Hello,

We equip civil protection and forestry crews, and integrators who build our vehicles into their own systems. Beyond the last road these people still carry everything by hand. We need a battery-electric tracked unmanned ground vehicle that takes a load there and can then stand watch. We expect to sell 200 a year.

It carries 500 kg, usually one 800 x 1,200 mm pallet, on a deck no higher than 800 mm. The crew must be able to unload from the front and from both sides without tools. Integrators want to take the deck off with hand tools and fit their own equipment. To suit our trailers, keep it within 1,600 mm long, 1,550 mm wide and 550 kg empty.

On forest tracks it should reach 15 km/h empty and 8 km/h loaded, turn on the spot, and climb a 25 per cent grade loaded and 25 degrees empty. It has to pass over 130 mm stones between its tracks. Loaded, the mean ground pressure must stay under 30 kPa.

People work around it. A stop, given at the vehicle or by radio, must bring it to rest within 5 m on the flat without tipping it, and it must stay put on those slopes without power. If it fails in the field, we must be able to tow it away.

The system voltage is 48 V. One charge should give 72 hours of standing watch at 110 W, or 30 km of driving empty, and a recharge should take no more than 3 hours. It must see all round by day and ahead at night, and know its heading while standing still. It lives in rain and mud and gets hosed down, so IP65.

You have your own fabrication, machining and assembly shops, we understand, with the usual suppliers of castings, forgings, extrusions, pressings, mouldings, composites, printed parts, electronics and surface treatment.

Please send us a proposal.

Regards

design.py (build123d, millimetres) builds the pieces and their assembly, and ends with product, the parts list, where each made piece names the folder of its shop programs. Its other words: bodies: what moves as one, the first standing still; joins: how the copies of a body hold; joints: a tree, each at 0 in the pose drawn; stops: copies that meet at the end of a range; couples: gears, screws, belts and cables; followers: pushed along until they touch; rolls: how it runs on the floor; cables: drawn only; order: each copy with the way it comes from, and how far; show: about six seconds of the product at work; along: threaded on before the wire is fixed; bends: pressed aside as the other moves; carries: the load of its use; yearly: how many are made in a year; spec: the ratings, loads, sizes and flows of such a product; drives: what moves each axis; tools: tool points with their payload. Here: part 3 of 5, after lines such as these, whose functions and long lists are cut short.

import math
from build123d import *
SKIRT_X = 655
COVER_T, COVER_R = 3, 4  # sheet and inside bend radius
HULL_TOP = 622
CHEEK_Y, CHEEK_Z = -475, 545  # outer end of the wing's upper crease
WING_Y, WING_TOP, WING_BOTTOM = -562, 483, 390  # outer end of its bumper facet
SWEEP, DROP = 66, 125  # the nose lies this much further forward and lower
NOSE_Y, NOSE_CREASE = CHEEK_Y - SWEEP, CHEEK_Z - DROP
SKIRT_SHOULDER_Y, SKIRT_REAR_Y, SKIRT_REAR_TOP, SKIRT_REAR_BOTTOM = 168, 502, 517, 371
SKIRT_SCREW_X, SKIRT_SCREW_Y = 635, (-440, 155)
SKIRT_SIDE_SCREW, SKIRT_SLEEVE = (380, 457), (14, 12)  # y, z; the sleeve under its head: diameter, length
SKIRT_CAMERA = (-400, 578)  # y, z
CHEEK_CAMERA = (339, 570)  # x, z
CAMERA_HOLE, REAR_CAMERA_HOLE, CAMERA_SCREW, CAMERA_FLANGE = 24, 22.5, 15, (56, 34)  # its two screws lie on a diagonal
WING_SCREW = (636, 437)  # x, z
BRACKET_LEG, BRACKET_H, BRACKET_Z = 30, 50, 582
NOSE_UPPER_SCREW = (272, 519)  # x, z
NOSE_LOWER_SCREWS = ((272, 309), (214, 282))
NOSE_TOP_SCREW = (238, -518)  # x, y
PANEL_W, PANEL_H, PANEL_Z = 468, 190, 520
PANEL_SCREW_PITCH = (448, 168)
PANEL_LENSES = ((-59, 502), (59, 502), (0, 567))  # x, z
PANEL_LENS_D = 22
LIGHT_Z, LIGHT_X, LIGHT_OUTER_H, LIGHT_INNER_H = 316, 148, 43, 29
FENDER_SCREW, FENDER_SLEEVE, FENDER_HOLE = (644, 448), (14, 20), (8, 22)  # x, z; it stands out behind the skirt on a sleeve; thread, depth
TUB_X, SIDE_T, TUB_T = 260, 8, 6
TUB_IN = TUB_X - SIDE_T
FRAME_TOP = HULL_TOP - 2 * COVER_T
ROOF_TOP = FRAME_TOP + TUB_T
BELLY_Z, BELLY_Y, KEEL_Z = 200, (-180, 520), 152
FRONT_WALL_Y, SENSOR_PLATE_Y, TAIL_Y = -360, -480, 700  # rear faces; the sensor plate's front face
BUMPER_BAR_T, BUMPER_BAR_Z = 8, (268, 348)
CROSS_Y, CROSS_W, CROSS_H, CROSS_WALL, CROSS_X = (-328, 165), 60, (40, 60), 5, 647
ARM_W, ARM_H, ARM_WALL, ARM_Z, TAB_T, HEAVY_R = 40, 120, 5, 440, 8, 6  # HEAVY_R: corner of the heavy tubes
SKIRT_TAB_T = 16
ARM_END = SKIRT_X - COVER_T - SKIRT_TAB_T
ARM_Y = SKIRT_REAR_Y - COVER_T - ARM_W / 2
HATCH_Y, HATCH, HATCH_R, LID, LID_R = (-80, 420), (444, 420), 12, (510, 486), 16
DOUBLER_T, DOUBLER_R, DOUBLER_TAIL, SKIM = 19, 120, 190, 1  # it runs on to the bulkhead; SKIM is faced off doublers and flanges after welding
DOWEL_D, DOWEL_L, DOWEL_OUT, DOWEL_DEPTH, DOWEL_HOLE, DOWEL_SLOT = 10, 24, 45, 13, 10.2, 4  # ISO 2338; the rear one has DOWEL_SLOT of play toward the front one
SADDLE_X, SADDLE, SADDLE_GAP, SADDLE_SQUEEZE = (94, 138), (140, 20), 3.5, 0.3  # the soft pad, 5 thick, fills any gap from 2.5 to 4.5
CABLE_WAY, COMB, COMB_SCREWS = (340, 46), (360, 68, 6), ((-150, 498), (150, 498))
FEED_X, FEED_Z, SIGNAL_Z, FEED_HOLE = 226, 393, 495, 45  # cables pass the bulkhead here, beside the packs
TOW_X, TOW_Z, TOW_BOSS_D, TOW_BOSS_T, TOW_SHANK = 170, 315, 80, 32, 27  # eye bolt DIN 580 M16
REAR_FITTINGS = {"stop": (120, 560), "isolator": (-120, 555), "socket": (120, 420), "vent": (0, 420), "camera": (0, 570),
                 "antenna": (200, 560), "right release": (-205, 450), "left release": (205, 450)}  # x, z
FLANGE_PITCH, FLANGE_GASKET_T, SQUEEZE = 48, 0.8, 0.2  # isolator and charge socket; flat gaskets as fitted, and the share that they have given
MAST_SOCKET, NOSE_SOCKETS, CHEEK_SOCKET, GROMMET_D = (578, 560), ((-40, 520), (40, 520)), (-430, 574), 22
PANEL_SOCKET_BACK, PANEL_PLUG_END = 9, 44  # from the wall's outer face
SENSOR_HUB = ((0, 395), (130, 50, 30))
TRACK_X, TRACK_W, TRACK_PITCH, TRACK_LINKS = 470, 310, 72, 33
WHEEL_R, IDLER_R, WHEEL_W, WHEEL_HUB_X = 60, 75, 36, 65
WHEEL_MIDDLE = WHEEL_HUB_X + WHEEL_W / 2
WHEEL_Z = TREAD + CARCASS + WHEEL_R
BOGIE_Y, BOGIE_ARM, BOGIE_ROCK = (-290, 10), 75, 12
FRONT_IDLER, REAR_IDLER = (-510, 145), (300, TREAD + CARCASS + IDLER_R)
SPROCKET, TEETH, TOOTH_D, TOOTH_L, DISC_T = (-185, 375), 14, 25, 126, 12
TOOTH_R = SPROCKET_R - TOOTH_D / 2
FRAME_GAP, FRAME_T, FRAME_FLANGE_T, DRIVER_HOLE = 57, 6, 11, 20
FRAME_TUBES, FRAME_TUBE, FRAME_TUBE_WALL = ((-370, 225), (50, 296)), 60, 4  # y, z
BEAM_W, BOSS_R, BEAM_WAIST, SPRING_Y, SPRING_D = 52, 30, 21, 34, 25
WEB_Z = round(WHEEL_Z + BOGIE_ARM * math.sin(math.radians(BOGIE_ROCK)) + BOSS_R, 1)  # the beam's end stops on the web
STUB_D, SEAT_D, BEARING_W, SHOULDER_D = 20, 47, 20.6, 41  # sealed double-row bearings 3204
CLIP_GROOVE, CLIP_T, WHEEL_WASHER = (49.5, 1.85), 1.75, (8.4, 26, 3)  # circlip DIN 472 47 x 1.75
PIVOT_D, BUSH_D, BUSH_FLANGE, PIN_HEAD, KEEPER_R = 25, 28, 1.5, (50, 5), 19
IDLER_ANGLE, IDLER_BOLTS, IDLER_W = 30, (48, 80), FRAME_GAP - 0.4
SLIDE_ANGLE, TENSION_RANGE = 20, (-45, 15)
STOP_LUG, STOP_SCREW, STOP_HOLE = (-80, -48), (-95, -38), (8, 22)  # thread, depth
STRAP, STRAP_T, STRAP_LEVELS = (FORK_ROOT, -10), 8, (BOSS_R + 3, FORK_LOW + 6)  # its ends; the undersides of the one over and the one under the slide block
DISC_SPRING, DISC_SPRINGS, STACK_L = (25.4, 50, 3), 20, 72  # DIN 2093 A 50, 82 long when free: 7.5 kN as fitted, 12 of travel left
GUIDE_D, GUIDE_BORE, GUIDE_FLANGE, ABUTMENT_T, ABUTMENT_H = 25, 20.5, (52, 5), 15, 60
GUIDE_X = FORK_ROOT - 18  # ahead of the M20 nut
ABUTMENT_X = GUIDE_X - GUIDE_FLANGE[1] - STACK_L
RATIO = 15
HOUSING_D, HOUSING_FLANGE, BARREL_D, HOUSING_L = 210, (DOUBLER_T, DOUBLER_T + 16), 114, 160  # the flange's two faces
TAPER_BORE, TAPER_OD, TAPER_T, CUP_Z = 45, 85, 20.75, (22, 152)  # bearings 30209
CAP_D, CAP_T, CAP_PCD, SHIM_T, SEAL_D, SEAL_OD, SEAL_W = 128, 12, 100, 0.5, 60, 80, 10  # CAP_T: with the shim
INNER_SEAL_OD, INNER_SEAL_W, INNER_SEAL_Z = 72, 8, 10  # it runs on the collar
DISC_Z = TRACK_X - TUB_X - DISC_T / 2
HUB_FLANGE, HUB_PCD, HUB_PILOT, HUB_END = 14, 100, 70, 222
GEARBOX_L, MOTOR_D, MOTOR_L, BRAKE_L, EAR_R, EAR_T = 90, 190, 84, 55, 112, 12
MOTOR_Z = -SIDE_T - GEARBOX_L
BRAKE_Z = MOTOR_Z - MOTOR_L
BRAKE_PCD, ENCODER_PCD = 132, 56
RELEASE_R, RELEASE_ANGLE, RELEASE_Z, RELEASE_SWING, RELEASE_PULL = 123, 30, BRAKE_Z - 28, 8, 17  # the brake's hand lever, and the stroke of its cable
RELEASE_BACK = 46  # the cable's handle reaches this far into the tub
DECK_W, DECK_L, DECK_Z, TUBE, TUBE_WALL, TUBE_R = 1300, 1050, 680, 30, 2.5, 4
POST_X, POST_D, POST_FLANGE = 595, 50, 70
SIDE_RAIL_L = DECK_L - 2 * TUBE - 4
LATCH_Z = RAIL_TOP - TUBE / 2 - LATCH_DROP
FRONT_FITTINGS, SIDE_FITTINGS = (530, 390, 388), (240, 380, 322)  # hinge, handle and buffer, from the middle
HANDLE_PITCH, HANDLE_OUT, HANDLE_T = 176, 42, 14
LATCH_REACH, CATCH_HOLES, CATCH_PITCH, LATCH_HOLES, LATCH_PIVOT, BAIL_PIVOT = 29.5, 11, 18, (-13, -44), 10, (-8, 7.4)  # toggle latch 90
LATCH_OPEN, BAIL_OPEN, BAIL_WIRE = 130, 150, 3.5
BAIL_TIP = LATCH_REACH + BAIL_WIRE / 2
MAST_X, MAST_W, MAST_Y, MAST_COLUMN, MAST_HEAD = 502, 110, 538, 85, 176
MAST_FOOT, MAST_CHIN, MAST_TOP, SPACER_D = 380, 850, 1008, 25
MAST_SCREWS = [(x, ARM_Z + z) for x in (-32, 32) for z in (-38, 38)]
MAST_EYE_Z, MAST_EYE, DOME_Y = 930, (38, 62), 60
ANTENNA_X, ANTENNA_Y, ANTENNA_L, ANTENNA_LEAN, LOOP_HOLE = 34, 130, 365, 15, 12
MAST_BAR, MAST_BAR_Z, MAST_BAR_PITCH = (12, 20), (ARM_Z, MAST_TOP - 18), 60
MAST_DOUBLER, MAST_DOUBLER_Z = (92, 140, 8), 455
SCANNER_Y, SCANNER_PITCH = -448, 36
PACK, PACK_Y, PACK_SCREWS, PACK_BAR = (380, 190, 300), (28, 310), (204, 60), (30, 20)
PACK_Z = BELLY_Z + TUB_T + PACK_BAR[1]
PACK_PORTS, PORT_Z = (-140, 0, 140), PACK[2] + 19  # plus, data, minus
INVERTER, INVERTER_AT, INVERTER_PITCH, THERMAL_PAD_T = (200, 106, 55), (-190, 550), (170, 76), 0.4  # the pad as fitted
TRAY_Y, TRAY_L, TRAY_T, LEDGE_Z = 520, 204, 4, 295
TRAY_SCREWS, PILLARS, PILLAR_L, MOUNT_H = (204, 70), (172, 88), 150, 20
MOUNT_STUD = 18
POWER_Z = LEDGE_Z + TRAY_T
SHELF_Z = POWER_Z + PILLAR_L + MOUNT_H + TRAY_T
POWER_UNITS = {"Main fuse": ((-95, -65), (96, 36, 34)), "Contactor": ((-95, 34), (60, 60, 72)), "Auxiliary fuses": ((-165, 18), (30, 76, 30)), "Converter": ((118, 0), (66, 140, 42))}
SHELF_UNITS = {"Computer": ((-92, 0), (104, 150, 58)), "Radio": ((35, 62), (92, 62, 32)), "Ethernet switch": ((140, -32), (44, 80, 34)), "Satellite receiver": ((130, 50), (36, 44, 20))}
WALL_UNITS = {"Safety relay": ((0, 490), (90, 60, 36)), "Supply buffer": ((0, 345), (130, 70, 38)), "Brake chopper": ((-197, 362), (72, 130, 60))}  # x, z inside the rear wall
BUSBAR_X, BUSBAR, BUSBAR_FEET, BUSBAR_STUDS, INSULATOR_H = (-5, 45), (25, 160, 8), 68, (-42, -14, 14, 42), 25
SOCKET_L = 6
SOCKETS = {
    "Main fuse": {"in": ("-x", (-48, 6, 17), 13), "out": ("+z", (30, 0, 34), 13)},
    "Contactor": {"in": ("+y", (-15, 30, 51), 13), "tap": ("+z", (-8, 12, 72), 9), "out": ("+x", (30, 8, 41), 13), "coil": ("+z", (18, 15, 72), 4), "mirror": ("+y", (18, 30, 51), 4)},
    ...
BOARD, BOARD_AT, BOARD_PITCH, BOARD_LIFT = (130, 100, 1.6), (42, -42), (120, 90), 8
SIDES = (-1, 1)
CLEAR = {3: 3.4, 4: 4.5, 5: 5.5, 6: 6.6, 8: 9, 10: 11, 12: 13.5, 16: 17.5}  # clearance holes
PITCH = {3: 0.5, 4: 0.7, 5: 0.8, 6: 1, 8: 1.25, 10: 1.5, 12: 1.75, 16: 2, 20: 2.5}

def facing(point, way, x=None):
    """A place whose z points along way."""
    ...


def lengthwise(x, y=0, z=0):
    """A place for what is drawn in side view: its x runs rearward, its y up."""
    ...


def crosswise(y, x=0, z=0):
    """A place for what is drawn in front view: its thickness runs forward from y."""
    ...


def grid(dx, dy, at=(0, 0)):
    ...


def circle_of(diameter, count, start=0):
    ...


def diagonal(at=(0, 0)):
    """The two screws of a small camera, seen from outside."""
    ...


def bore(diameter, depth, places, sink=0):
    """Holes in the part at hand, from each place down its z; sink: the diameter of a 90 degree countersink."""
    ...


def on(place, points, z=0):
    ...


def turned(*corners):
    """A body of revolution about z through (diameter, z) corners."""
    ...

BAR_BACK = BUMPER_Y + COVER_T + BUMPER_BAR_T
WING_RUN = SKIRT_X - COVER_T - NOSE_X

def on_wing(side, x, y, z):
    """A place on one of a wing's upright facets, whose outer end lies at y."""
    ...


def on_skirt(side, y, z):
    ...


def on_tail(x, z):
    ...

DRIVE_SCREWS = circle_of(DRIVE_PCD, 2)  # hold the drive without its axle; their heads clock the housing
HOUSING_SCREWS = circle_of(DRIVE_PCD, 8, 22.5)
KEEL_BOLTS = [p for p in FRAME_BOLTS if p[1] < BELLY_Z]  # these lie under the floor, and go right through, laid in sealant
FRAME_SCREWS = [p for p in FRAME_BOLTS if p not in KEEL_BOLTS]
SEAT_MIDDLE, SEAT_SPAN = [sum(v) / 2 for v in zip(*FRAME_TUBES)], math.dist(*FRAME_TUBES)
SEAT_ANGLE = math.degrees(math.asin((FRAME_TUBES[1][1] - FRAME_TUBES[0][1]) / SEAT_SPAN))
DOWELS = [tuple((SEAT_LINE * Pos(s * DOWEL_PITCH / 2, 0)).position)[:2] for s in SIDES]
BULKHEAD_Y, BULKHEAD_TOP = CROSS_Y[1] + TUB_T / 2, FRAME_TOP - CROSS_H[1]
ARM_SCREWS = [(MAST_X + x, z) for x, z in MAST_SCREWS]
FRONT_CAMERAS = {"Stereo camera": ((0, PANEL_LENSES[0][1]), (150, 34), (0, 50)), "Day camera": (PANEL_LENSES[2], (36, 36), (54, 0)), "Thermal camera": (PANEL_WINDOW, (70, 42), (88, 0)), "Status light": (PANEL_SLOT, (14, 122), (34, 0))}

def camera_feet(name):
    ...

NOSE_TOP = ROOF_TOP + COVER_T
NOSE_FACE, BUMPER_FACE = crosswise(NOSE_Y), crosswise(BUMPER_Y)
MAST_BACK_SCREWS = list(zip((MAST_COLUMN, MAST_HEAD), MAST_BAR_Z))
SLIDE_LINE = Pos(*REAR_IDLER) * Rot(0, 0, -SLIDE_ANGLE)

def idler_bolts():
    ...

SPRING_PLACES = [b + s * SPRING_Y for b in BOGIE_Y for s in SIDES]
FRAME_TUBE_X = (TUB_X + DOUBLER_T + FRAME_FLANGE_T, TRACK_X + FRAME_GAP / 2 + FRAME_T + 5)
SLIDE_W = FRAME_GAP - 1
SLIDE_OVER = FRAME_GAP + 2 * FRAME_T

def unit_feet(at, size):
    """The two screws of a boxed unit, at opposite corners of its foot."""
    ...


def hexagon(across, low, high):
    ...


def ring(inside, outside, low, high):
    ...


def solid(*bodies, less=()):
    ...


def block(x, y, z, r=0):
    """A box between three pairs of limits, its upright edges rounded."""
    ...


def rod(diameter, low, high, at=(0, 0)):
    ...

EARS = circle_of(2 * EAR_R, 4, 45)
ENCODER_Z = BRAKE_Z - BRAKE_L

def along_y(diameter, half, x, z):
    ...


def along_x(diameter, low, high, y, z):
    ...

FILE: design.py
def make_handle():
    with BuildPart() as handle:
        with BuildSketch(Plane.XZ):
            RectangleRounded(HANDLE_PITCH + HANDLE_T, 2 * HANDLE_OUT, 26)
            RectangleRounded(HANDLE_PITCH - HANDLE_T, 2 * (HANDLE_OUT - HANDLE_T), 26 - HANDLE_T, mode=Mode.SUBTRACT)
        extrude(amount=HANDLE_T / 2, both=True)
        fillet([e for e in handle.edges() if abs(e.center().Y) > 1], 3)
        split(bisect_by=Plane.XY)
        bore(6, 14, [facing((s * HANDLE_PITCH / 2, 0, 0), (0, 0, -1)) for s in SIDES])
    return handle.part


def make_latch_base():
    ears = [along_y(12.4, 8.85, 0, LATCH_PIVOT), block((-6.2, 6.2), (-8.85, 8.85), (0, LATCH_PIVOT))]
    base = solid(block((-51, 6.2), (-8.85, 8.85), (0, 1.5)), *ears, less=[block((-10, 10), (-7.35, 7.35), (1.5, 20))] + [rod(CLEAR[4], 0, 1.5, (x, 0)) for x in LATCH_HOLES])
    return solid(base, along_y(4, 11.2, 0, LATCH_PIVOT), *[Pos(0, s * 10.9, 0) * along_y(6.4, 0.3, 0, LATCH_PIVOT) for s in SIDES])


def make_latch_lever():
    with BuildPart() as lever:
        with BuildSketch(Plane.XZ):
            with Locations((0, LATCH_PIVOT)):
                Circle(8)
            with Locations(BAIL_PIVOT):
                Circle(3.25)
            with Locations((-41, 16.5)):
                Circle(1.5)
            make_hull()
        extrude(amount=10.5, both=True)
        add([block((-60, 0), (-9, 9), (0, 16.5)), block((0, 10), (-9, 9), (0, 20))], mode=Mode.SUBTRACT)
        with BuildSketch(Plane.XZ):  # finger tab
            Polygon((-40, 16.5), (-48.5, 16.5), (-57, 19.5), (-57, 21), (-48.5, 18), (-40, 18), align=None)
        extrude(amount=10.5, both=True)
        add([along_y(4.1, 12, 0, LATCH_PIVOT), along_y(3.6, 12, *BAIL_PIVOT), *[rod(9, 16, 22, (x, 0)) for x in LATCH_HOLES]], mode=Mode.SUBTRACT)
    return lever.part


def make_latch_bail():
    (x, z), y, wire = BAIL_PIVOT, 13.25, BAIL_WIRE
    with BuildPart() as bail:
        with BuildLine():
            path = FilletPolyline((x - wire / 2, -y, z), (BAIL_TIP, -y, z), (BAIL_TIP, y, z), (x - wire / 2, y, z), radius=4.5)
        with BuildSketch(Plane((x - wire / 2, -y, z), z_dir=(1, 0, 0))):
            Circle(wire / 2)
        sweep(path=path)
        add([Pos(0, s * 11.1, 0) * along_y(wire - 0.1, 2.1, x, z) for s in SIDES])
    return bail.part


def make_latch_catch():
    with BuildPart() as catch:
        add(block((0, 16.85), (-15, 15), (0, 1.5), 2))
        with BuildSketch(Plane.XZ):  # the hook
            Polygon((0, 0), (0.5, 1.5), (0, 1.5), (0, 10.5), (1, 12.5), (3.5, 13.5), (3.5, 15), (0, 13.6), (-1.5, 10.8), (-1.5, 1), align=None)
        extrude(amount=6.5, both=True)
        with BuildSketch(), Locations(*[(CATCH_HOLES, s * CATCH_PITCH / 2) for s in SIDES]):  # the latch's pull is set in these slots
            SlotCenterToCenter(3, CLEAR[4])
        extrude(amount=1.5, mode=Mode.SUBTRACT)
    return catch.part


def make_towing_eye():
    return solid(turned((0, -TOW_SHANK), (16, -TOW_SHANK), (16, 0), (35, 0), (35, 6), (22, 12), (0, 12)), Solid.make_torus(24.5, 7, Plane((0, 0, 30.5), z_dir=(0, 1, 0))))


def make_panel_socket():
    """Sealed feed-through; the rib keys its plug."""
    return solid(turned((0, -PANEL_SOCKET_BACK), (20, -PANEL_SOCKET_BACK), (20, 0), (18, 0), (18, 18), (14, 18), (14, 9), (0, 9)), hexagon(25, 0, 6), block((5.8, 7.5), (-1, 1), (9, 18)))


def make_panel_plug():
    return solid(turned((18, 8), (24, 8), (24, 24), (20, 25), (20, PANEL_PLUG_END - 6), (15, PANEL_PLUG_END), (0, PANEL_PLUG_END), (0, 18), (18, 18)))


def make_release_guide():
    return solid(rod(16, -RELEASE_BACK, 0), hexagon(22, 0, 8), less=[rod(8.1, -RELEASE_BACK, 8)])


def make_release_handle():
    return solid(rod(8, -RELEASE_BACK, 8), rod(14, 8, 34), along_x(14, -30, 30, 0, 34))


def make_stop_antenna():
    return solid(turned((0, -14), (16, -14), (16, 0), (46, 0), (46, 10), (38, 15), (0, 15)))


def make_grommet(hole, wall=COVER_T):
    bore_d, lip = max(round(0.68 * hole), hole - 8), min(round(1.25 * hole), hole + 6)
    return solid(turned((bore_d, -2.5), (lip, -2.5), (lip, 0), (hole, 0), (hole, wall), (lip, wall), (lip, wall + 2.5), (bore_d, wall + 2.5)))


def make_vent():
    return solid(rod(12, -10, 0), hexagon(17, 0, 7))


def make_stop_button():
    return solid(turned((0, -17), (22, -17), (22, 0), (29.5, 0), (29.5, 11), (20.2, 11), (20.2, 1), (0, 1)))


def make_stop_button_head():
    return solid(turned((0, 6), (20, 6), (20, 20), (40, 22), (40, 33), (30, 38), (0, 39)))


def make_stop_button_contacts():
    return solid(block((-15, 15), (-19, 19), (-47, -12)), less=[rod(22, -17, -12)])


def make_isolator():
    return solid(block((-32, 32), (-32, 32), (-TUB_T - 52, -TUB_T), 6), rod(25, -TUB_T, 8), block((-5, 5), (-12, 12), (8, 26)), less=[rod(5, -TUB_T - 12, -TUB_T, p) for p in grid(FLANGE_PITCH, FLANGE_PITCH)])


def make_charge_socket():
    return solid(block((-31, 31), (-31, 31), (0, 4), 6), rod(47, -40, 22), less=[rod(CLEAR[4], 0, 4, p) for p in grid(FLANGE_PITCH, FLANGE_PITCH)])


def unsqueezed(gap, share=SQUEEZE):
    """Both faces of a flat gasket or pad as sold, about the gap that it fills."""
    over = gap * share / (1 - share) / 2
    return -over, gap + over


def make_flange_gasket(hole):
    faces = unsqueezed(FLANGE_GASKET_T)
    return solid(block((-31, 31), (-31, 31), faces, 6), less=[rod(hole, *faces), *[rod(CLEAR[5], *faces, p) for p in grid(FLANGE_PITCH, FLANGE_PITCH)]])


def camera_flange(faces):
    length, width = CAMERA_FLANGE
    return Rot(0, 0, -45) * block((-length / 2, length / 2), (-width / 2, width / 2), faces, 8)


def make_camera_gasket():
    faces = unsqueezed(FLANGE_GASKET_T)
    return solid(camera_flange(faces), less=[rod(REAR_CAMERA_HOLE, *faces), *[rod(CLEAR[4], *faces, p) for p in diagonal()]])


def make_saddle_pad():
    low, high = unsqueezed(SADDLE_GAP, SADDLE_SQUEEZE)
    return solid(ring(MOTOR_D + 2 * low, MOTOR_D + 2 * high, 0, SADDLE[1]) & block((1 - SADDLE[0] / 2, SADDLE[0] / 2 - 1), (-MOTOR_D, 0), (0, SADDLE[1])))


def make_thermal_pad():
    """It leads an inverter's heat into the tub's side, and seals the screws."""
    (length, width, _), faces = INVERTER, unsqueezed(THERMAL_PAD_T)
    return solid(block((-length / 2, length / 2), (-width / 2, width / 2), faces), less=[rod(CLEAR[6], *faces, p) for p in grid(*INVERTER_PITCH)])


def make_side_camera():
    """Its lens looks through the cover that it is screwed to."""
    return solid(camera_flange((-10, 0)), rod(26, -26, 0), turned((0, 0), (22, 0), (22, 2), (12, 2), (8, 3), (0, 3.4)), less=[rod(4, -9, 0, p) for p in diagonal()])


def front_camera(name, lenses=(), diameter=PANEL_LENS_D - 2):
    (x, z), (w, h), (dx, dz) = FRONT_CAMERAS[name]
    deep = SENSOR_PLATE_Y - NOSE_Y - 1
    foot = block((-dx / 2 - 6, dx / 2 + 6), (-7, 7), (0, 3), 5) if dx else block((-7, 7), (-dz / 2 - 6, dz / 2 + 6), (0, 3), 5)
    barrels = [turned((0, deep), (diameter, deep), (diameter, deep + 2), (diameter - 5, deep + 1), (0, deep + 2.5)).moved(Pos(u - x, v - z)) for u, v in lenses]
    return solid(block((-w / 2, w / 2), (-h / 2, h / 2), (0, deep), 3), foot, *barrels, less=[rod(CLEAR[4], 0, 3, (u - x, v - z)) for u, v in camera_feet(name)])


def make_stereo_camera():
    return front_camera("Stereo camera", PANEL_LENSES[:2])


def make_day_camera():
    return front_camera("Day camera", PANEL_LENSES[2:])


def make_thermal_camera():
    return front_camera("Thermal camera")


def make_status_light():
    return front_camera("Status light")


def make_light_bar():
    cups = [turned((8, 0.5), (30, BUMPER_BAR_T - 1), (0, BUMPER_BAR_T - 1), (0, 0.5)).moved(Pos(32 * k, 0)) for k in range(-4, 5)]
    return solid(block((-LIGHT_X - 1, LIGHT_X + 1), (-22.5, 22.5), (-40, BUMPER_BAR_T - 1), 3), block((-LIGHT_X - 32, LIGHT_X + 32), (-12, 12), (-5, 0), 6),
                 less=cups + [rod(CLEAR[6], -5, 0, (s * (LIGHT_X + 22), 0)) for s in SIDES])


def make_scanner():
    body = turned((0, 0), (96, 0), (96, 12), (90, 12), (90, 38), (96, 38), (96, 44), (92, 47), (0, 47))
    return solid(body, block((-22, 22), (-22, 22), (47, 57), 6), less=[rod(4, 0, 9, p) for p in grid(SCANNER_PITCH, SCANNER_PITCH)])

def make_mast_camera():
    """Hangs under the mast's top, in the mast's coordinates."""
    top = MAST_TOP - COVER_T
    lens = Solid.make_cylinder(15, 8, Plane((0, 12, MAST_EYE_Z + 8), z_dir=(0, -1, 0)))
    return solid(block((-26, 26), (12, 42), (MAST_EYE_Z - 34, top), 3), lens, less=[rod(4, top - 10, top, (s * 17, 28)) for s in SIDES])


def make_satellite_dome():
    return solid(turned((0, -14), (16, -14), (16, 0), (84, 0), (84, 8), (100, 10), (100, 24), (92, 33), (70, 38), (0, 40)))


def make_antenna():
    whip = turned((0, -3), (8, -3), (8, 42), (17, 52), (19, 60), (19, 96), (21, 100), (21, ANTENNA_L - 22), (18, ANTENNA_L - 19), (0, ANTENNA_L - 19))
    return solid(turned((0, -12), (12, -12), (12, 0), (18, 0), (18, 14), (12, 22), (0, 22)), Pos(0, 0, 20) * Rot(0, ANTENNA_LEAN, 0) * whip)


def make_battery_pack():
    (x, y, z), foot = (v / 2 for v in PACK), PACK_SCREWS[0] + 14
    ports = [block((p - 16, p + 16), (-30, 30), (PACK[2], PORT_Z + 13), 4) for p in PACK_PORTS]
    grips = [solid(block((p - 7, p + 7), (-65, 65), (PACK[2], PACK[2] + 34)), less=[block((p - 7, p + 7), (-53, 53), (PACK[2], PACK[2] + 24))]) for p in (-105, 105)]
    return solid(block((-x, x), (-y, y), (0, PACK[2]), 10), block((-foot, foot), (-80, 80), (0, 6), 6), *ports, *grips, less=[rod(CLEAR[8], 0, 6, p) for p in grid(*(2 * v for v in PACK_SCREWS))])


def socket_place(piece, name):
    face, point, _ = SOCKETS[piece][name]
    return facing(point, [float(face[0] + "1") * (face[1] == axis) for axis in "xyz"])


def sockets(piece):
    """Each with the rib that keys its plug."""
    return [socket_place(piece, name) * shape for name, (_, _, d) in SOCKETS[piece].items() for shape in (rod(d + 4, 0, SOCKET_L), block((0, d / 2 + 2.8), (-1, 1), (0, SOCKET_L)))]


def make_inverter():
    x, y = INVERTER[0] / 2, INVERTER[1] / 2
    return solid(block((-x, x), (-y, y), (0, 14), 6), block((3 - x, x - 3), (3 - y, y - 3), (14, INVERTER[2]), 8), *sockets("Inverter"), less=[rod(6, 0, 12, p) for p in grid(*INVERTER_PITCH)])


def make_unit(piece, fins=0):
    """A boxed electrical unit on a foot."""
    _, size = {**POWER_UNITS, **SHELF_UNITS, **WALL_UNITS, "Sensor hub": SENSOR_HUB}[piece]
    x, y, z = size[0] / 2, size[1] / 2, size[2]
    grooves = [block((u - 2.5, u + 2.5), (-y, y), (z - 12, z)) for u in ((k - (fins - 1) / 2) * 9 for k in range(fins))]
    lugs = [block((u - 7, u + 7), (v - 7, v + 7), (0, 3), 1) for u, v in unit_feet((0, 0), size)]
    return solid(block((-x, x), (-y, y), (0, z), 3), *lugs, *sockets(piece), less=grooves + [rod(CLEAR[4], 0, 3, p) for p in unit_feet((0, 0), size)])


def tapped_both_ends(body, high, deep):
    return solid(body, less=[rod(6, 0, deep), rod(6, high - deep, high)])


def make_insulator():
    return tapped_both_ends(hexagon(22, 0, INSULATOR_H), INSULATOR_H, 11)


def make_tray_pillar():
    return tapped_both_ends(hexagon(13, 0, PILLAR_L), PILLAR_L, 20)


def make_tray_mount():
    return solid(rod(20, 0, MOUNT_H), rod(6, -MOUNT_STUD, MOUNT_H + MOUNT_STUD))


# ---- Where each copy stands, in the order of assembly

AT, BODIES, JOINS, JOINTS, STOPS, COUPLES, FOLLOWERS, BENDS, DRIVES, WHEELS = {}, {"hull": []}, [], [], [], [], [], [], [], []
STANDARD = {}  # screws and nuts: piece, then its catalogue name
ORDER = [[]]  # the steps of the product, then those of each group that is being built
ABOVE, BELOW, FORE, AFT = (0, 0, 1), (0, 0, -1), (0, -1, 0), (0, 1, 0)
HAND = {-1: "right", 1: "left"}  # as the robot drives


def axis_of(place, way=(0, 0, 1)):
    return tuple(round(v, 5) for v in (place * Pos(*way)).position - place.position)


def spot(place, *point):
    return [round(v, 3) for v in (place * Pos(*point)).position]


def flipped(place):
    return place * Rot(180, 0, 0)


def put(piece, place, body="hull"):
    AT.setdefault(piece, []).append(place)
    BODIES.setdefault(body, []).append(f"{piece}-{len(AT[piece])}")
    return BODIES[body][-1]


def step(copies, way=None, travel=60, **words):
    ORDER[-1].append({"put": list(copies), **({"from": list(way), "travel": travel} if way else {}), **words})


def fit(piece, place, way=None, travel=60, body="hull", **words):
    step([name := put(piece, place, body)], way, travel, **words)
    return name


def fit_all(piece, places, travel, body="hull", way=(0, 0, 1), beyond=()):
    """Copies that each come in along their own z; beyond: the further moves that lead out of a closed room."""
    names = [put(piece, place, body) for place in places]
    for direction in dict.fromkeys(axis_of(place, way) for place in places):
        batch = [n for n, place in zip(names, places) if axis_of(place, way) == direction]
        step(batch, path=[[travel * v for v in direction], *beyond]) if beyond else step(batch, direction, travel)
    return names


def begin():
    ORDER.append([])


def end(group, way=None, travel=60, **words):
    steps = ORDER.pop()
    ORDER[-1].append({"group": group, "steps": steps})
    step(["@" + group], way, travel, **words)


def join(how, one, *others):
    JOINS.extend([one, other, how] for other in others)


SCREW_KINDS = {"Cap": "ISO4762", "Button": "ISO7380", "Countersunk": "ISO10642", "Hexagon": "ISO4017"}


def screws(kind, d, length, places, body="hull", washer=None, extra=5, beyond=(), lock=None):
    """Every screw is secured: by thread lock, or by a nylon patch where it is small or is reset. washer: its piece and thickness."""
    lock = lock or ("thread lock" if d > 5 else "nylon patch")
    if washer:
        fit_all(washer[0], places, 15, body)
        places = [place * Pos(0, 0, washer[1]) for place in places]
    piece = f"{kind} screw M{d}x{length}, {lock}"
    STANDARD[piece] = f"{SCREW_KINDS[kind]} M{d}x{length}"
    return fit_all(piece, places, length + extra, body, beyond=beyond)


def nuts(piece, name, places, body="hull", travel=25, beyond=()):
    STANDARD[piece] = name
    return fit_all(piece, places, travel, body, beyond=beyond)


def rivet_nuts(d, holder, places, body="hull"):
    join("crimp", holder, *fit_all(f"Rivet nut M{d}", places, 20, body))


def joint(name, parent, place, kind="hinge", way=(0, 0, 1), **words):
    JOINTS.append({"name": name, "type": kind, "on": parent, "moves": name, "at": spot(place, 0, 0, 0), "axis": list(axis_of(place, way)), **words})


WASHER_M8, WASHER_M12 = ("Washer M8", 1.6), ("Washer M12", 2.5)


def on_side(s, points=((0, 0),), out=0):
    """Places at these (y, z), this far outside one side of the tub."""
    return [facing((s * (TUB_X + out), *at), (s, 0, 0), (0, s, 0)) for at in points]


def weld_tub():
    floor = fit("Tub floor", Location())
    walls = [fit("Bulkhead", crosswise(BULKHEAD_Y), ABOVE), fit("Front wall", crosswise(FRONT_WALL_Y), ABOVE), fit("Rear wall", crosswise(TAIL_Y), AFT)]
    join("weld", floor, *walls, *fit_all("Battery bar", [Pos(s * PACK_SCREWS[0], y, BELLY_Z + TUB_T) for s in SIDES for y in PACK_Y], 60))
    sides = [fit("Tub side", lengthwise(s * (TUB_X - SIDE_T / 2) - SIDE_T / 2), (s, 0, 0)) for s in SIDES]
    shared = [floor, *walls, fit("Sensor plate", crosswise(SENSOR_PLATE_Y + TUB_T), FORE, 100), fit("Bumper bar", Location(), FORE)]
    members = [fit(f"{where} cross member", Pos(0, y, FRAME_TOP - high / 2), ABOVE, 80) for where, y, high in zip(("Front", "Rear"), CROSS_Y, CROSS_H)]
    join("weld", walls[0], members[1])
    arms, doublers = {}, {}
    for s, side in zip(SIDES, sides):
        out = (s, 0, 0)
        ledge = fit("Tray ledge", Pos(s * TRAY_SCREWS[0], TRAY_Y, LEDGE_Z) * Rot(0, 0, 90 - 90 * s), ABOVE, 350)
        arm = arms[s] = fit(f"{HAND[s].title()} rear arm", Pos(s * (TUB_X + ARM_END) / 2, ARM_Y, ARM_Z), out)
        join("weld", arm, fit("Skirt tab", lengthwise(s * FENDER_SCREW[0] - SKIRT_TAB_T / 2), out))
        tab = fit("Nose tab", crosswise(NOSE_Y + COVER_T + TAB_T, s * TUB_X, NOSE_UPPER_SCREW[1]) * Rot(0, 0, 90 - 90 * s), out)
        doublers[s] = fit(f"{HAND[s].title()} side doubler", *on_side(s), out, 40)
        join("weld", side, *shared, *members, ledge, arm, tab, doublers[s])
    saddles = [fit("Motor saddle", lengthwise(s * x - SADDLE[1] / 2), ABOVE, 430) for s in SIDES for x in SADDLE_X]
    join("weld", floor, *saddles)
    join("weld", walls[2], *fit_all("Tow boss", [on_tail(s * TOW_X, TOW_Z) for s in SIDES], 40))
    roof = fit("Tub roof", Pos(0, 0, FRAME_TOP), ABOVE)
    join("weld", roof, *sides, *walls[1:], *members, *fit_all("Hatch rim", [Pos(0, y, ROOF_TOP) for y in HATCH_Y], 30))
    rivet_nuts(8, roof, [Pos(s * NOSE_TOP_SCREW[0], NOSE_TOP_SCREW[1], ROOF_TOP) for s in SIDES])
    rivet_nuts(8, members[1], [Pos(s * SKIRT_SCREW_X, SKIRT_SCREW_Y[1], FRAME_TOP) for s in SIDES])
    for s, arm in arms.items():
        rivet_nuts(8, arm, [facing((s * x, ARM_Y + ARM_W / 2, z), AFT) for x, z in ARM_SCREWS])
    for s, doubler in doublers.items():
        join("press", doubler, *fit_all("Frame dowel", on_side(s, DOWELS, DOUBLER_T - DOWEL_DEPTH), 20))
    for saddle, place in zip(saddles, AT["Motor saddle"]):  # self-adhesive
        join("glue", saddle, fit("Saddle pad", place * Pos(*SPROCKET), ABOVE, 400))


def fit_drive(s):
    """Gearbox, motor, brake and encoder are lowered into their saddles and screwed to the wall, which carries them; the axle comes through it."""
    axle, out, inward = facing((s * TUB_X, *SPROCKET), (s, 0, 0), (0, s, 0)), (s, 0, 0), (-s, 0, 0)
    sprocket, rotor, lever = f"{HAND[s]} sprocket", f"{HAND[s]} motor", f"{HAND[s]} brake lever"
    clocked = axle * Rot(0, 0, 60 - 60 * s)  # both brakes' levers point rearward
    back = lambda points, z: [flipped(place) for place in on(axle, points, z)]
    begin()
    gearbox = [put("Gearbox", axle), put("Gearbox output", axle, sprocket), put("Gearbox input", axle, rotor)]
    motor = [put("Motor", axle), put("Motor rotor", axle, rotor)]
    step(gearbox)
    step(motor, inward)
    screws("Cap", 8, 25, back(EARS, MOTOR_Z - EAR_T))
    step([put("Brake", clocked), put("Brake disc", axle, rotor), put("Brake lever", clocked, lever), put("Release switch", clocked)], inward, 90)
    screws("Cap", 6, 65, back(circle_of(BRAKE_PCD, 3, 30), ENCODER_Z))
    join("glue", motor[1], fit("Encoder magnet", axle * Pos(0, 0, ENCODER_Z - 10), inward, 20, rotor))  # retaining compound
    fit("Encoder", clocked, inward, 20)
    screws("Button", 4, 10, [flipped(place) for place in on(clocked, circle_of(ENCODER_PCD, 2), ENCODER_Z - 4)])
    end(f"{HAND[s]} drive", path=[[0, 0, 42], [-s * 5, 0, 0], [0, 195, 0], [-s * 60, 0, 0], [0, 0, 420]])
    screws("Cap", 8, 40, on(axle, DRIVE_SCREWS, DOUBLER_T))
    joint(lever, "hull", clocked * Rot(0, 0, RELEASE_ANGLE) * Pos(0, 0, RELEASE_Z), way=(0, -1, 0), range=[0, RELEASE_SWING])

    begin()
    housing = fit("Axle housing", axle)
    cups, cones = [axle * Pos(0, 0, CUP_Z[0]), flipped(axle * Pos(0, 0, CUP_Z[1]))], []
    join("press", housing, fit("Taper bearing cup", cups[0], out, 150), fit("Inner seal", flipped(axle * Pos(0, 0, INNER_SEAL_Z + INNER_SEAL_W)), inward, 40))
    begin()
    shaft = fit("Drive shaft", axle, body=sprocket)
    cones.append(fit("Taper bearing cone", cups[0], out, 210, sprocket))
    fit("Cone spacer", axle * Pos(0, 0, CUP_Z[0] + TAPER_T), out, 190, sprocket)
    cones.append(fit("Taper bearing cone", cups[1], out, 100, sprocket))
    join("press", shaft, *cones)
    end(f"{HAND[s]} shaft", out, 240)
    join("press", housing, fit("Taper bearing cup", cups[1], out, 100))
    fit("Cap shim", axle * Pos(0, 0, HOUSING_L), out, 80)
    begin()
    join("press", fit("Bearing cap", axle), fit("Shaft seal", axle * Pos(0, 0, HOUSING_L + CAP_T - SEAL_W), out, 20))
    end(f"{HAND[s]} cap", out, 80)
    screws("Cap", 6, 25, on(axle, circle_of(CAP_PCD, 6), HOUSING_L + CAP_T))
    fit("Housing O-ring", axle * Pos(0, 0, DOUBLER_T + 1.2), inward, 100)
    end(f"{HAND[s]} axle", out, 110)
    screws("Cap", 10, 60, on(axle, HOUSING_SCREWS, HOUSING_FLANGE[1]), washer=("Bonded seal", 1.5))

    fit("Sprocket hub", axle, out, 80, sprocket)
    begin()
    disc = fit("Sprocket disc", axle * Pos(0, 0, DISC_Z), body=sprocket)
    pins = fit_all("Sprocket pin", on(axle, circle_of(2 * TOOTH_R, TEETH, 90), DISC_Z + DISC_T / 2), 90, sprocket)
    join("weld", disc, fit("Mud ring", axle * Pos(0, 0, DISC_Z), inward, 70, sprocket), *pins)
    end(f"{HAND[s]} sprocket wheel", out, 110)
    screws("Hexagon", 12, 25, on(axle, circle_of(HUB_PCD, 6), DISC_Z + DISC_T), sprocket)
    fit("Hub washer", axle * Pos(0, 0, HUB_END), out, 20, sprocket)
    screws("Hexagon", 16, 40, [axle * Pos(0, 0, HUB_END + TAB_T)], sprocket)
    joint(sprocket, "hull", lengthwise(s * TRACK_X, *SPROCKET))
    joint(rotor, "hull", lengthwise(s * (TUB_X + BRAKE_Z), *SPROCKET))
    COUPLES.append({"follows": rotor, "drive": sprocket, "ratio": RATIO, "between": [gearbox[2], gearbox[1]], "unit": True})
    # 28 and 45 N m at the motor (220 and 350 A), 15 to 1 at 90 per cent. Rated torque lasts to 1400 rpm, 5.6 km/h; from there to 4400 rpm the motor gives its 4 kW
    DRIVES.append({"joint": sprocket, "by": motor, "rated": 380, "peak": 600, "speed": 1740, "brake": True})
    return pins[0]


def fit_axle(place, carrier, body):
    join("press", carrier, fit("Wheel axle", place, (1, 0, 0), 140, body))


def fit_wheels(s, station, place, piece, body):
    """Each wheel of a pair turns on a bearing of its own, whose inner ring the axle's screw clamps."""
    wheels = {}
    for k, side in ((s, "outer"), (-s, "inner")):
        name, hub = f"{station} {side}", (place if k > 0 else flipped(place)) * Pos(0, 0, WHEEL_MIDDLE)
        begin()
        insert, wheels[name] = fit("Wheel insert", hub, body=name), fit(piece, hub, (k, 0, 0), 45, name)
        join("overmould", wheels[name], insert)
        rings = [put(f"Bearing {ring} ring", hub * Pos(0, 0, -BEARING_W / 2), holder) for ring, holder in (("inner", body), ("outer", name))]
        step(rings, (k, 0, 0), 35)
        join("press", insert, rings[1])
        join("snap", insert, fit("Bore circlip", hub * Pos(0, 0, BEARING_W / 2), (k, 0, 0), 15, name))
        end(name, (k, 0, 0), 45)
        screws("Cap", 8, 20, [hub * Pos(0, 0, BEARING_W / 2)], body, ("Wheel washer", WHEEL_WASHER[2]))
        join("press", insert, fit("Hub cap", hub * Pos(0, 0, WHEEL_W / 2), (k, 0, 0), 20, name))
        joint(name, body, place * Pos(0, 0, k * WHEEL_MIDDLE))
    return wheels


def fit_track_frame(s):
    x, hand, out = s * TRACK_X, HAND[s], (s, 0, 0)
    begin()
    web = fit("Frame web", Pos(x, 0, WEB_Z))
    rear = lengthwise(x) * SLIDE_LINE
    screw_line = lambda along: rear * Pos(along, 0, 0) * Rot(0, 90, 0)
    behind = axis_of(screw_line(0))
    plate_at = lambda k: fit("Frame plate", lengthwise(x + k * (FRAME_GAP + FRAME_T) / 2 - FRAME_T / 2), (k, 0, 0))
    plates, abutment = [plate_at(-1)], fit("Abutment", screw_line(ABUTMENT_X - ABUTMENT_T), (1, 0, 0))
    straps = [fit("Fork strap", rear * Pos(sum(STRAP) / 2, level, 0) * Rot(-90, 0, 0), (1, 0, 0)) for level in STRAP_LEVELS]
    plates.append(plate_at(1))
    tubes = [fit("Frame tube", Pos(s * sum(FRAME_TUBE_X) / 2, *at), (-s, 0, 0), 100) for at in FRAME_TUBES]
    for plate in plates:
        join("weld", plate, web, abutment, *straps, *tubes)
    middle, = on_side(s, [SEAT_MIDDLE], DOUBLER_T)
    join("weld", fit(f"{hand.title()} frame flange", middle * Rot(0, 0, s * SEAT_ANGLE), (-s, 0, 0)), *tubes)
    springs = fit_all("Bogie spring", [Pos(x, y, WEB_Z) for y in SPRING_PLACES], 90, way=BELOW)
    stations = []
    for k, (y, where) in enumerate(zip(BOGIE_Y, ("front", "rear"))):
        bogie, pivot = f"{hand} {where} bogie", lengthwise(x, y, WHEEL_Z)
        begin()
        beam = fit("Bogie beam", pivot, body=bogie)
        join("press", beam, *fit_all("Pivot bush", [p * Pos(0, 0, BEAM_W / 2) for p in (pivot, flipped(pivot))], 25, bogie))
        joint(bogie, "hull", pivot, range=[-BOGIE_ROCK, BOGIE_ROCK])
        for arm in SIDES:
            stations.append((f"{hand} road wheel {len(stations) + 1}", pivot * Pos(arm * BOGIE_ARM, 0, 0), "Road wheel", bogie))
            fit_axle(stations[-1][1], beam, bogie)
        end(bogie, BELOW, 90)
        head = facing((x + s * (FRAME_GAP / 2 + FRAME_T), y, WHEEL_Z), out, ABOVE)
        fit("Bogie pin", head, out, 85)
        screws("Cap", 5, 10, [head * Pos(KEEPER_R, 0, PIN_HEAD[1])])
        STOPS.extend({"joint": bogie, "at": a * BOGIE_ROCK, "between": [beam, web]} for a in SIDES)
        BENDS.extend([spring, beam] for spring in springs[2 * k:2 * k + 2])

    front = lengthwise(x, *FRONT_IDLER)
    begin()
    fit_axle(front, fit("Idler block", front * Rot(0, 0, IDLER_ANGLE)), "hull")
    end(f"{hand} idler block", FORE, 110)
    screws("Hexagon", 12, 90, [facing((x + s * SLIDE_OVER / 2, *at), out) for at in idler_bolts()], washer=WASHER_M12, lock="for a lock nut")
    inboard = [facing((x - s * SLIDE_OVER / 2, *at), (-s, 0, 0)) for at in idler_bolts()]
    fit_all(WASHER_M12[0], inboard, 25)
    nuts("Lock nut M12", "ISO7040 M12", [place * Pos(0, 0, WASHER_M12[1]) for place in inboard])

    # Screw, washer, guide and nut are clamped together and turn as one; a stone in the track pushes them forward against the discs
    slide, turn, face = f"{hand} tensioner", f"{hand} tension screw", screw_line(ABUTMENT_X - ABUTMENT_T)
    discs = fit("Recoil spring", screw_line(ABUTMENT_X), behind, 300, turn)
    fit("Spring guide", screw_line(ABUTMENT_X + STACK_L), behind, 300, turn)
    bolt, = screws("Hexagon", 20, 200, [flipped(face)], turn, ("Washer M20", 3), lock="nylon patch")
    nuts("Tension nut M20, thread lock", "ISO4032 M20", [screw_line(GUIDE_X)], turn, 200)
    joint(turn, "hull", face, range=[t * 360 / PITCH[20] for t in (-TENSION_RANGE[1], -TENSION_RANGE[0])], holds_by=[discs, abutment])
    joint(slide, "hull", rear, "slide", (1, 0, 0), range=list(TENSION_RANGE))  # forward to change the track, rearward as it stretches
    begin()
    carrier = fit("Slide block", rear, body=slide)
    fit_axle(rear, carrier, slide)
    end(f"{hand} slide block", behind, 125)
    pin, = screws("Cap", 8, 16, [rear * Pos(*STOP_SCREW, SLIDE_W / 2)], slide, extra=12)  # out, the block comes off
    COUPLES.append({"follows": slide, "drive": turn, "ratio": -PITCH[20] / 360, "between": [carrier, bolt]})
    STOPS.extend({"joint": slide, "at": t, "between": [pin, plates[1]]} for t in TENSION_RANGE)
    stations += [(f"{hand} front idler", front, "Idler wheel", "hull"), (f"{hand} rear idler", rear, "Idler wheel", slide)]
    wheels = {name: copy for station in stations for name, copy in fit_wheels(s, *station).items()}
    end(f"{hand} track frame", out, 400)
    screws("Cap", 12, 30, on_side(s, FRAME_SCREWS, DOUBLER_T + FRAME_FLANGE_T), washer=WASHER_M12)
    screws("Cap", 12, 60, on_side(s, KEEL_BOLTS, DOUBLER_T + FRAME_FLANGE_T), washer=WASHER_M12, lock="for a lock nut")
    keel = [flipped(place) for place in on_side(s, KEEL_BOLTS, -SIDE_T)]
    fit_all(WASHER_M12[0], keel, 25)
    nuts("Lock nut M12", "ISO7040 M12", [place * Pos(0, 0, WASHER_M12[1]) for place in keel])
    return wheels


def fit_track(s, pin, wheels):
    track = fit("Track", lengthwise(s * TRACK_X), in_place="wound")
    for name, copy in wheels.items():
        if "idler" in name:  # the road wheels roll freely on the lower run
            COUPLES.append({"follows": name, "drive": f"{HAND[s]} sprocket", "between": [copy, pin], "belt": track})
    WHEELS.extend([name, wheels[name]] for name in (f"{HAND[s]} road wheel 1 outer", f"{HAND[s]} rear idler outer"))


def fit_units(units, tray, length=8, lock=None, beyond=()):
    for piece, (at, size) in units.items():
        fit_all(piece, [tray * Pos(*at)], 60, beyond=beyond)
        screws("Button", 4, length, on(tray, unit_feet(at, size), 3), extra=size[2], lock=lock, beyond=beyond)


def fit_side_camera(face, wall=COVER_T, beyond=()):
    fit_all("Side camera", [face * Pos(0, 0, -wall)], 20, way=BELOW, beyond=beyond)
    screws("Button", 4, 10 if wall == COVER_T else 12, on(face, diagonal()))


def fit_electrics():
    for s in SIDES:
        wall = facing((s * TUB_IN, *INVERTER_AT), (-s, 0, 0), AFT)
        for piece, z in (("Thermal pad", 0), ("Inverter", THERMAL_PAD_T)):  # it loses some 150 W at full power; the tub is its heat sink
            fit(piece, wall * Pos(0, 0, z), path=[[-s * 70, 0, 0], [0, 30, 0], [0, 0, 200]])
        screws("Cap", 6, 16, [flipped(p) for p in on(wall, grid(*INVERTER_PITCH), -SIDE_T)])
        for kind, at in (("Mast", MAST_SOCKET), ("Signal", CHEEK_SOCKET)):  # masts and side covers plug in here
            for part in ("socket", "plug"):
                fit(f"{kind} {part}", facing((s * TUB_X, *at), (s, 0, 0), AFT), (s, 0, 0), 20)
    hatch = [[0, -150, 0], [0, 0, 150]]
    rear = {name: on_tail(*at) for name, at in REAR_FITTINGS.items()}
    button = put("Stop button", rear["stop"])
    step([button, put("Stop button head", rear["stop"], "stop button")], AFT, 30)
    fit("Stop button nut", rear["stop"] * Pos(0, 0, -TUB_T - 6), path=hatch)
    fit("Stop button contacts", rear["stop"], path=hatch)
    joint("stop button", "hull", rear["stop"], "slide", BELOW, range=[0, 5])
    for piece, z in (("Isolator gasket", -TUB_T - FLANGE_GASKET_T), ("Isolator", -FLANGE_GASKET_T)):
        fit(piece, rear["isolator"] * Pos(0, 0, z), path=hatch)
    screws("Cap", 5, 16, on(rear["isolator"], grid(FLANGE_PITCH, FLANGE_PITCH)))
    for piece, z in (("Socket gasket", 0), ("Charge socket", FLANGE_GASKET_T)):
        fit(piece, rear["socket"] * Pos(0, 0, z), AFT, 50)
    screws("Button", 4, 10, on(rear["socket"], grid(FLANGE_PITCH, FLANGE_PITCH), FLANGE_GASKET_T + 4), lock="thread lock")
    fit("Vent", rear["vent"], AFT, 20)
    fit("Stop antenna", rear["antenna"], AFT, 20)
    for hand in HAND.values():  # pulled and turned, it holds one brake open for towing; the robot cannot start until it is home
        name = f"{hand} release"
        guide, handle = put("Release guide", rear[name]), put("Release handle", rear[name], name)
        step([guide, handle], AFT, RELEASE_BACK + 10)
        joint(name, "hull", rear[name], "slide", range=[0, RELEASE_PULL], holds_by=[handle, guide])
        COUPLES.append({"follows": f"{hand} brake lever", "drive": name, "ratio": RELEASE_SWING / RELEASE_PULL, "cable": True})
    fit_units(WALL_UNITS, crosswise(TAIL_Y - TUB_T), 10, "thread lock", [[60, -90, 0], [0, 0, 350]])
    fit("Camera gasket", rear["camera"] * Pos(0, 0, -TUB_T - FLANGE_GASKET_T), path=hatch)
    fit_side_camera(rear["camera"], TUB_T + FLANGE_GASKET_T, hatch)
    fit_all("Towing eye", [on_tail(s * TOW_X, TOW_Z) * Pos(0, 0, TOW_BOSS_T) * Rot(0, 0, 90) for s in SIDES], 30)

    power, shelf = Pos(0, TRAY_Y, POWER_Z), Pos(0, TRAY_Y, SHELF_Z)
    pillars, feet = grid(*(2 * v for v in PILLARS)), [(x, s * BUSBAR_FEET) for x in BUSBAR_X for s in SIDES]
    begin()
    fit("Power tray", power)
    fit_all("Insulator", on(power, feet), 40)
    fit_all("Tray pillar", on(power, pillars), 40)
    screws("Button", 6, 12, [flipped(p) for p in on(power, feet + pillars, -TRAY_T)])
    fit_all("Busbar", on(power, [(x, 0) for x in BUSBAR_X], INSULATOR_H), 40)
    screws("Cap", 6, 16, on(power, feet, INSULATOR_H + BUSBAR[2]))
    screws("Hexagon", 8, 20, on(power, [(x, y) for x in BUSBAR_X for y in BUSBAR_STUDS], INSULATOR_H + BUSBAR[2]), washer=WASHER_M8)  # each clamps up to three cable lugs
    fit_units(POWER_UNITS, power)
    fit_all("Tray mount", on(power, pillars, PILLAR_L), 25)
    end("power tray", ABOVE, 400)
    screws("Button", 6, 12, on(power, grid(*(2 * v for v in TRAY_SCREWS))))
    begin()
    tray = fit("Electronics tray", shelf)
    join("press", tray, *fit_all("Board standoff", on(shelf, grid(*BOARD_PITCH, BOARD_AT), -TRAY_T), 20, way=BELOW))
    fit_units(SHELF_UNITS, shelf)
    fit("Controller board", shelf * Pos(*BOARD_AT, BOARD_LIFT), ABOVE)
    screws("Button", 3, 6, on(shelf, grid(*BOARD_PITCH, BOARD_AT), BOARD_LIFT + BOARD[2]))
    end("electronics tray", ABOVE, 200)
    nuts("Lock nut M6", "ISO7040 M6", on(shelf, pillars))
    for s, z in ((s, z) for s in SIDES for z in (FEED_Z, SIGNAL_Z)):
        fit("Feed grommet", crosswise(BULKHEAD_Y, s * FEED_X, z), path=[[0, -80, 0], [-s * 60, 0, 0], [0, 0, 300]])
    comb = crosswise(BULKHEAD_Y - TUB_T)
    fit("Cable comb", comb, path=[[0, -80, 0], [0, 0, 200]])
    screws("Cap", 5, 12, on(comb, COMB_SCREWS, COMB[2]), extra=50, beyond=[[0, 0, 200]])
    for y in PACK_Y:
        fit("Battery pack", Pos(0, y, PACK_Z), ABOVE, 420)
        screws("Cap", 8, 20, on(Pos(0, y, PACK_Z), grid(*(2 * v for v in PACK_SCREWS)), 6))


def fit_nose():
    wall, plate = crosswise(FRONT_WALL_Y - TUB_T), crosswise(SENSOR_PLATE_Y)
    fit("Scanner", Pos(0, SCANNER_Y, ROOF_TOP), ABOVE)
    screws("Button", 4, 12, [flipped(p) for p in on(Pos(0, SCANNER_Y, FRAME_TOP), grid(SCANNER_PITCH, SCANNER_PITCH))], extra=180, beyond=[[0, -200, 0]])
    for piece in ("Signal socket", "Signal plug"):
        fit_all(piece, on(wall, NOSE_SOCKETS), 20, beyond=[[0, 0, -120], [0, -270, 0]])
    fit_units({"Sensor hub": SENSOR_HUB}, wall, 10, "thread lock")
    lamp = crosswise(BAR_BACK, 0, LIGHT_Z)
    fit("Light bar", lamp, path=[[0, 10, 0], [0, 0, 70], [0, -100, 0]])
    screws("Button", 6, 12, [flipped(p) for p in on(lamp, [(s * (LIGHT_X + 22), 0) for s in SIDES], -5)])
    for piece, (at, _, _) in FRONT_CAMERAS.items():
        fit(piece, plate * Pos(*at), FORE)
        screws("Button", 4, 8, on(plate, camera_feet(piece), 3))
    begin()
    nose = fit("Nose", Location())
    corners = grid(*PANEL_SCREW_PITCH, (0, PANEL_Z))
    join("press", nose, *fit_all("Clinch nut M5", [flipped(p) for p in on(NOSE_FACE, corners, -COVER_T)], 10))
    end("nose", FORE, 130)
    screws("Cap", 8, 16, on(NOSE_FACE, [(s * NOSE_UPPER_SCREW[0], NOSE_UPPER_SCREW[1]) for s in SIDES]) + on(BUMPER_FACE, [(s * x, z) for s in SIDES for x, z in NOSE_LOWER_SCREWS]), washer=WASHER_M8)
    fit("Camera panel", NOSE_FACE, FORE, 40)
    screws("Cap", 5, 10, on(NOSE_FACE, corners, COVER_T))
    fit("Visor", Location(), ABOVE)
    screws("Cap", 8, 25, [Pos(s * NOSE_TOP_SCREW[0], NOSE_TOP_SCREW[1], NOSE_TOP + COVER_T) for s in SIDES], washer=WASHER_M8)


def fit_fender(s):
    fit(f"{HAND[s].title()} fender", Location(), path=[[0, 10, 10], [0, 0, 300]])
    back = facing((s * FENDER_SCREW[0], SKIRT_REAR_Y, FENDER_SCREW[1]), AFT)
    fit_all("Fender sleeve", [back], 15)
    screws("Cap", 8, 40, [back * Pos(0, 0, FENDER_SLEEVE[1])], washer=WASHER_M8)
    fit_all("Deck post", [Pos(s * POST_X, y, FRAME_TOP + COVER_T) for y in CROSS_Y], 40)
    screws("Cap", 10, 25, [facing((s * POST_X, y, FRAME_TOP - CROSS_WALL), BELOW) for y in CROSS_Y], extra=CROSS_H[1])


def fit_skirt(s):
    begin()
    corner = Pos(s * (SKIRT_X - COVER_T), CHEEK_Y + COVER_T * math.hypot(WING_RUN, SWEEP) / WING_RUN, BRACKET_Z) * Rot(0, 90 - 90 * s, 0)
    skirt = fit(f"{HAND[s].title()} skirt", Location())
    join("weld", fit("Wing bracket", corner, (-s, 0, 0)), skirt, fit(f"{HAND[s].title()} wing", Location(), FORE, 120))
    fit_side_camera(on_skirt(s, *SKIRT_CAMERA))
    fit_side_camera(on_wing(s, CHEEK_CAMERA[0], CHEEK_Y, CHEEK_CAMERA[1]))
    end(f"{HAND[s]} side cover", path=[[s * 5, -5, 0], [0, -150, 0], [s * 420, 0, 0]])
    screws("Cap", 8, 25, [Pos(s * SKIRT_SCREW_X, y, HULL_TOP) for y in SKIRT_SCREW_Y], washer=WASHER_M8)
    screws("Cap", 8, 16, [on_wing(s, WING_SCREW[0], WING_Y, WING_SCREW[1])], washer=WASHER_M8)
    fit_all("Skirt sleeve", [on_skirt(s, *SKIRT_SIDE_SCREW)], 15)
    screws("Cap", 8, 30, [on_skirt(s, *SKIRT_SIDE_SCREW) * Pos(0, 0, SKIRT_SLEEVE[1])], washer=WASHER_M8)
    nuts("Lock nut M8", "ISO7040 M8", [facing((s * SKIRT_SCREW_X, SKIRT_SCREW_Y[0], FRAME_TOP), BELOW)], travel=20)

def fit_mast(s):
    mast, top = Pos(s * MAST_X, MAST_Y, 0), Pos(s * MAST_X, MAST_Y, MAST_TOP)
    under = lambda x, y: flipped(top * Pos(x, y, -COVER_T))
    begin()
    front = fit("Radio mast front" if s < 0 else "Camera mast front", mast)
    join("weld", front, fit("Mast doubler", mast * crosswise(COVER_T), AFT))
    join("weld", front, *fit_all("Mast spacer", [facing((s * MAST_X + x, MAST_Y, z), FORE) for x, z in MAST_SCREWS], 40))
    side_at = lambda k: mast * lengthwise(k * (MAST_W - COVER_T) / 2 - COVER_T / 2)
    sides = [fit(piece, side_at(k), (k, 0, 0)) for piece, k in (("Mast outer side", s), ("Mast inner side", -s))]
    bars = [fit("Mast bar", mast * facing((0, y - COVER_T, z), AFT, (1, 0, 0)), AFT) for y, z in MAST_BACK_SCREWS]
    for side in sides:
        join("weld", side, front, *bars)
    fit("Grommet", side_at(-s) * Pos(MAST_SOCKET[0] - MAST_Y, MAST_SOCKET[1]), (-s, 0, 0), 20)
    fit("Mast camera", mast, path=[[0, 0, -30], [0, 180, 0]])
    screws("Countersunk", 4, 10, on(top, [(k * 17, 28) for k in SIDES]))
    fit("Satellite dome", top * Pos(0, DOME_Y), ABOVE)
    nuts("Thin nut M16, thread lock", "ISO4035 M16", [under(0, DOME_Y)], travel=40, beyond=[[0, 150, 0]])
    if s < 0:
        fit_all("Antenna", [top * Pos(k * ANTENNA_X, ANTENNA_Y) * Rot(0, 0, 90 - 90 * k) for k in SIDES], 30)
        fit("Antenna grommet", top * Pos(0, ANTENNA_Y, -COVER_T), ABOVE, 20)
        nuts("Thin nut M12, thread lock", "ISO4035 M12", [under(k * ANTENNA_X, ANTENNA_Y) for k in SIDES], travel=15)
    end(f"{HAND[s]} mast", AFT, 100)
    screws("Cap", 8, 70, [facing((s * MAST_X + x, MAST_Y + COVER_T + MAST_DOUBLER[2], z), AFT) for x, z in MAST_SCREWS])
    fit("Mast back", mast, AFT, 120)
    screws("Cap", 5, 12, [mast * facing((k * MAST_BAR_PITCH / 2, y, z), AFT) for y, z in MAST_BACK_SCREWS for k in SIDES])


def weld_frame(plane, width, height, pieces, body):
    """Four mitred tubes round the origin of a plane: bottom, left, top and right."""
    spots = [(0, -height, 180), (-width, 0, 90), (0, height, 0), (width, 0, -90)]
    names = []
    for piece, (x, y, turn) in zip(pieces, spots):
        place = plane * Rot(0, 0, turn) * Pos(0, (abs(x + y) - TUBE) / 2)
        place *= Rot(0, 180, 0) if piece == "Front rail post" and x > 0 else Location()  # catch holes at the top
        names.append(fit(piece, place, axis_of(plane) if names else None, body=body))
    for a, b in zip(names, names[1:] + names[:1]):
        join("weld", a, b)
    return names


# The outer face of each folding railing, with x along it and y up, and its length and fittings
RAILINGS = {"front railing": (crosswise(-DECK_L / 2), DECK_W, FRONT_FITTINGS), **{f"{HAND[s]} railing": (facing((s * DECK_W / 2, 0, 0), (s, 0, 0), (0, s, 0)), SIDE_RAIL_L, SIDE_FITTINGS) for s in SIDES}}


def fit_catch_seat(post, s, k, body):
    """On the corner post at side s and end k: the catch's nuts, and the pad that the latch squeezes against the side railing."""
    rivet_nuts(4, post, [facing((s * DECK_W / 2, k * (DECK_L - TUBE) / 2, LATCH_Z + j * CATCH_PITCH / 2), (s, 0, 0)) for j in SIDES], body)
    join("glue", post, fit("Rail pad", facing((s * (DECK_W - TUBE) / 2, k * (DECK_L / 2 - TUBE), LATCH_Z - TUBE), (0, k, 0)), (0, -k, 0), 10, body))
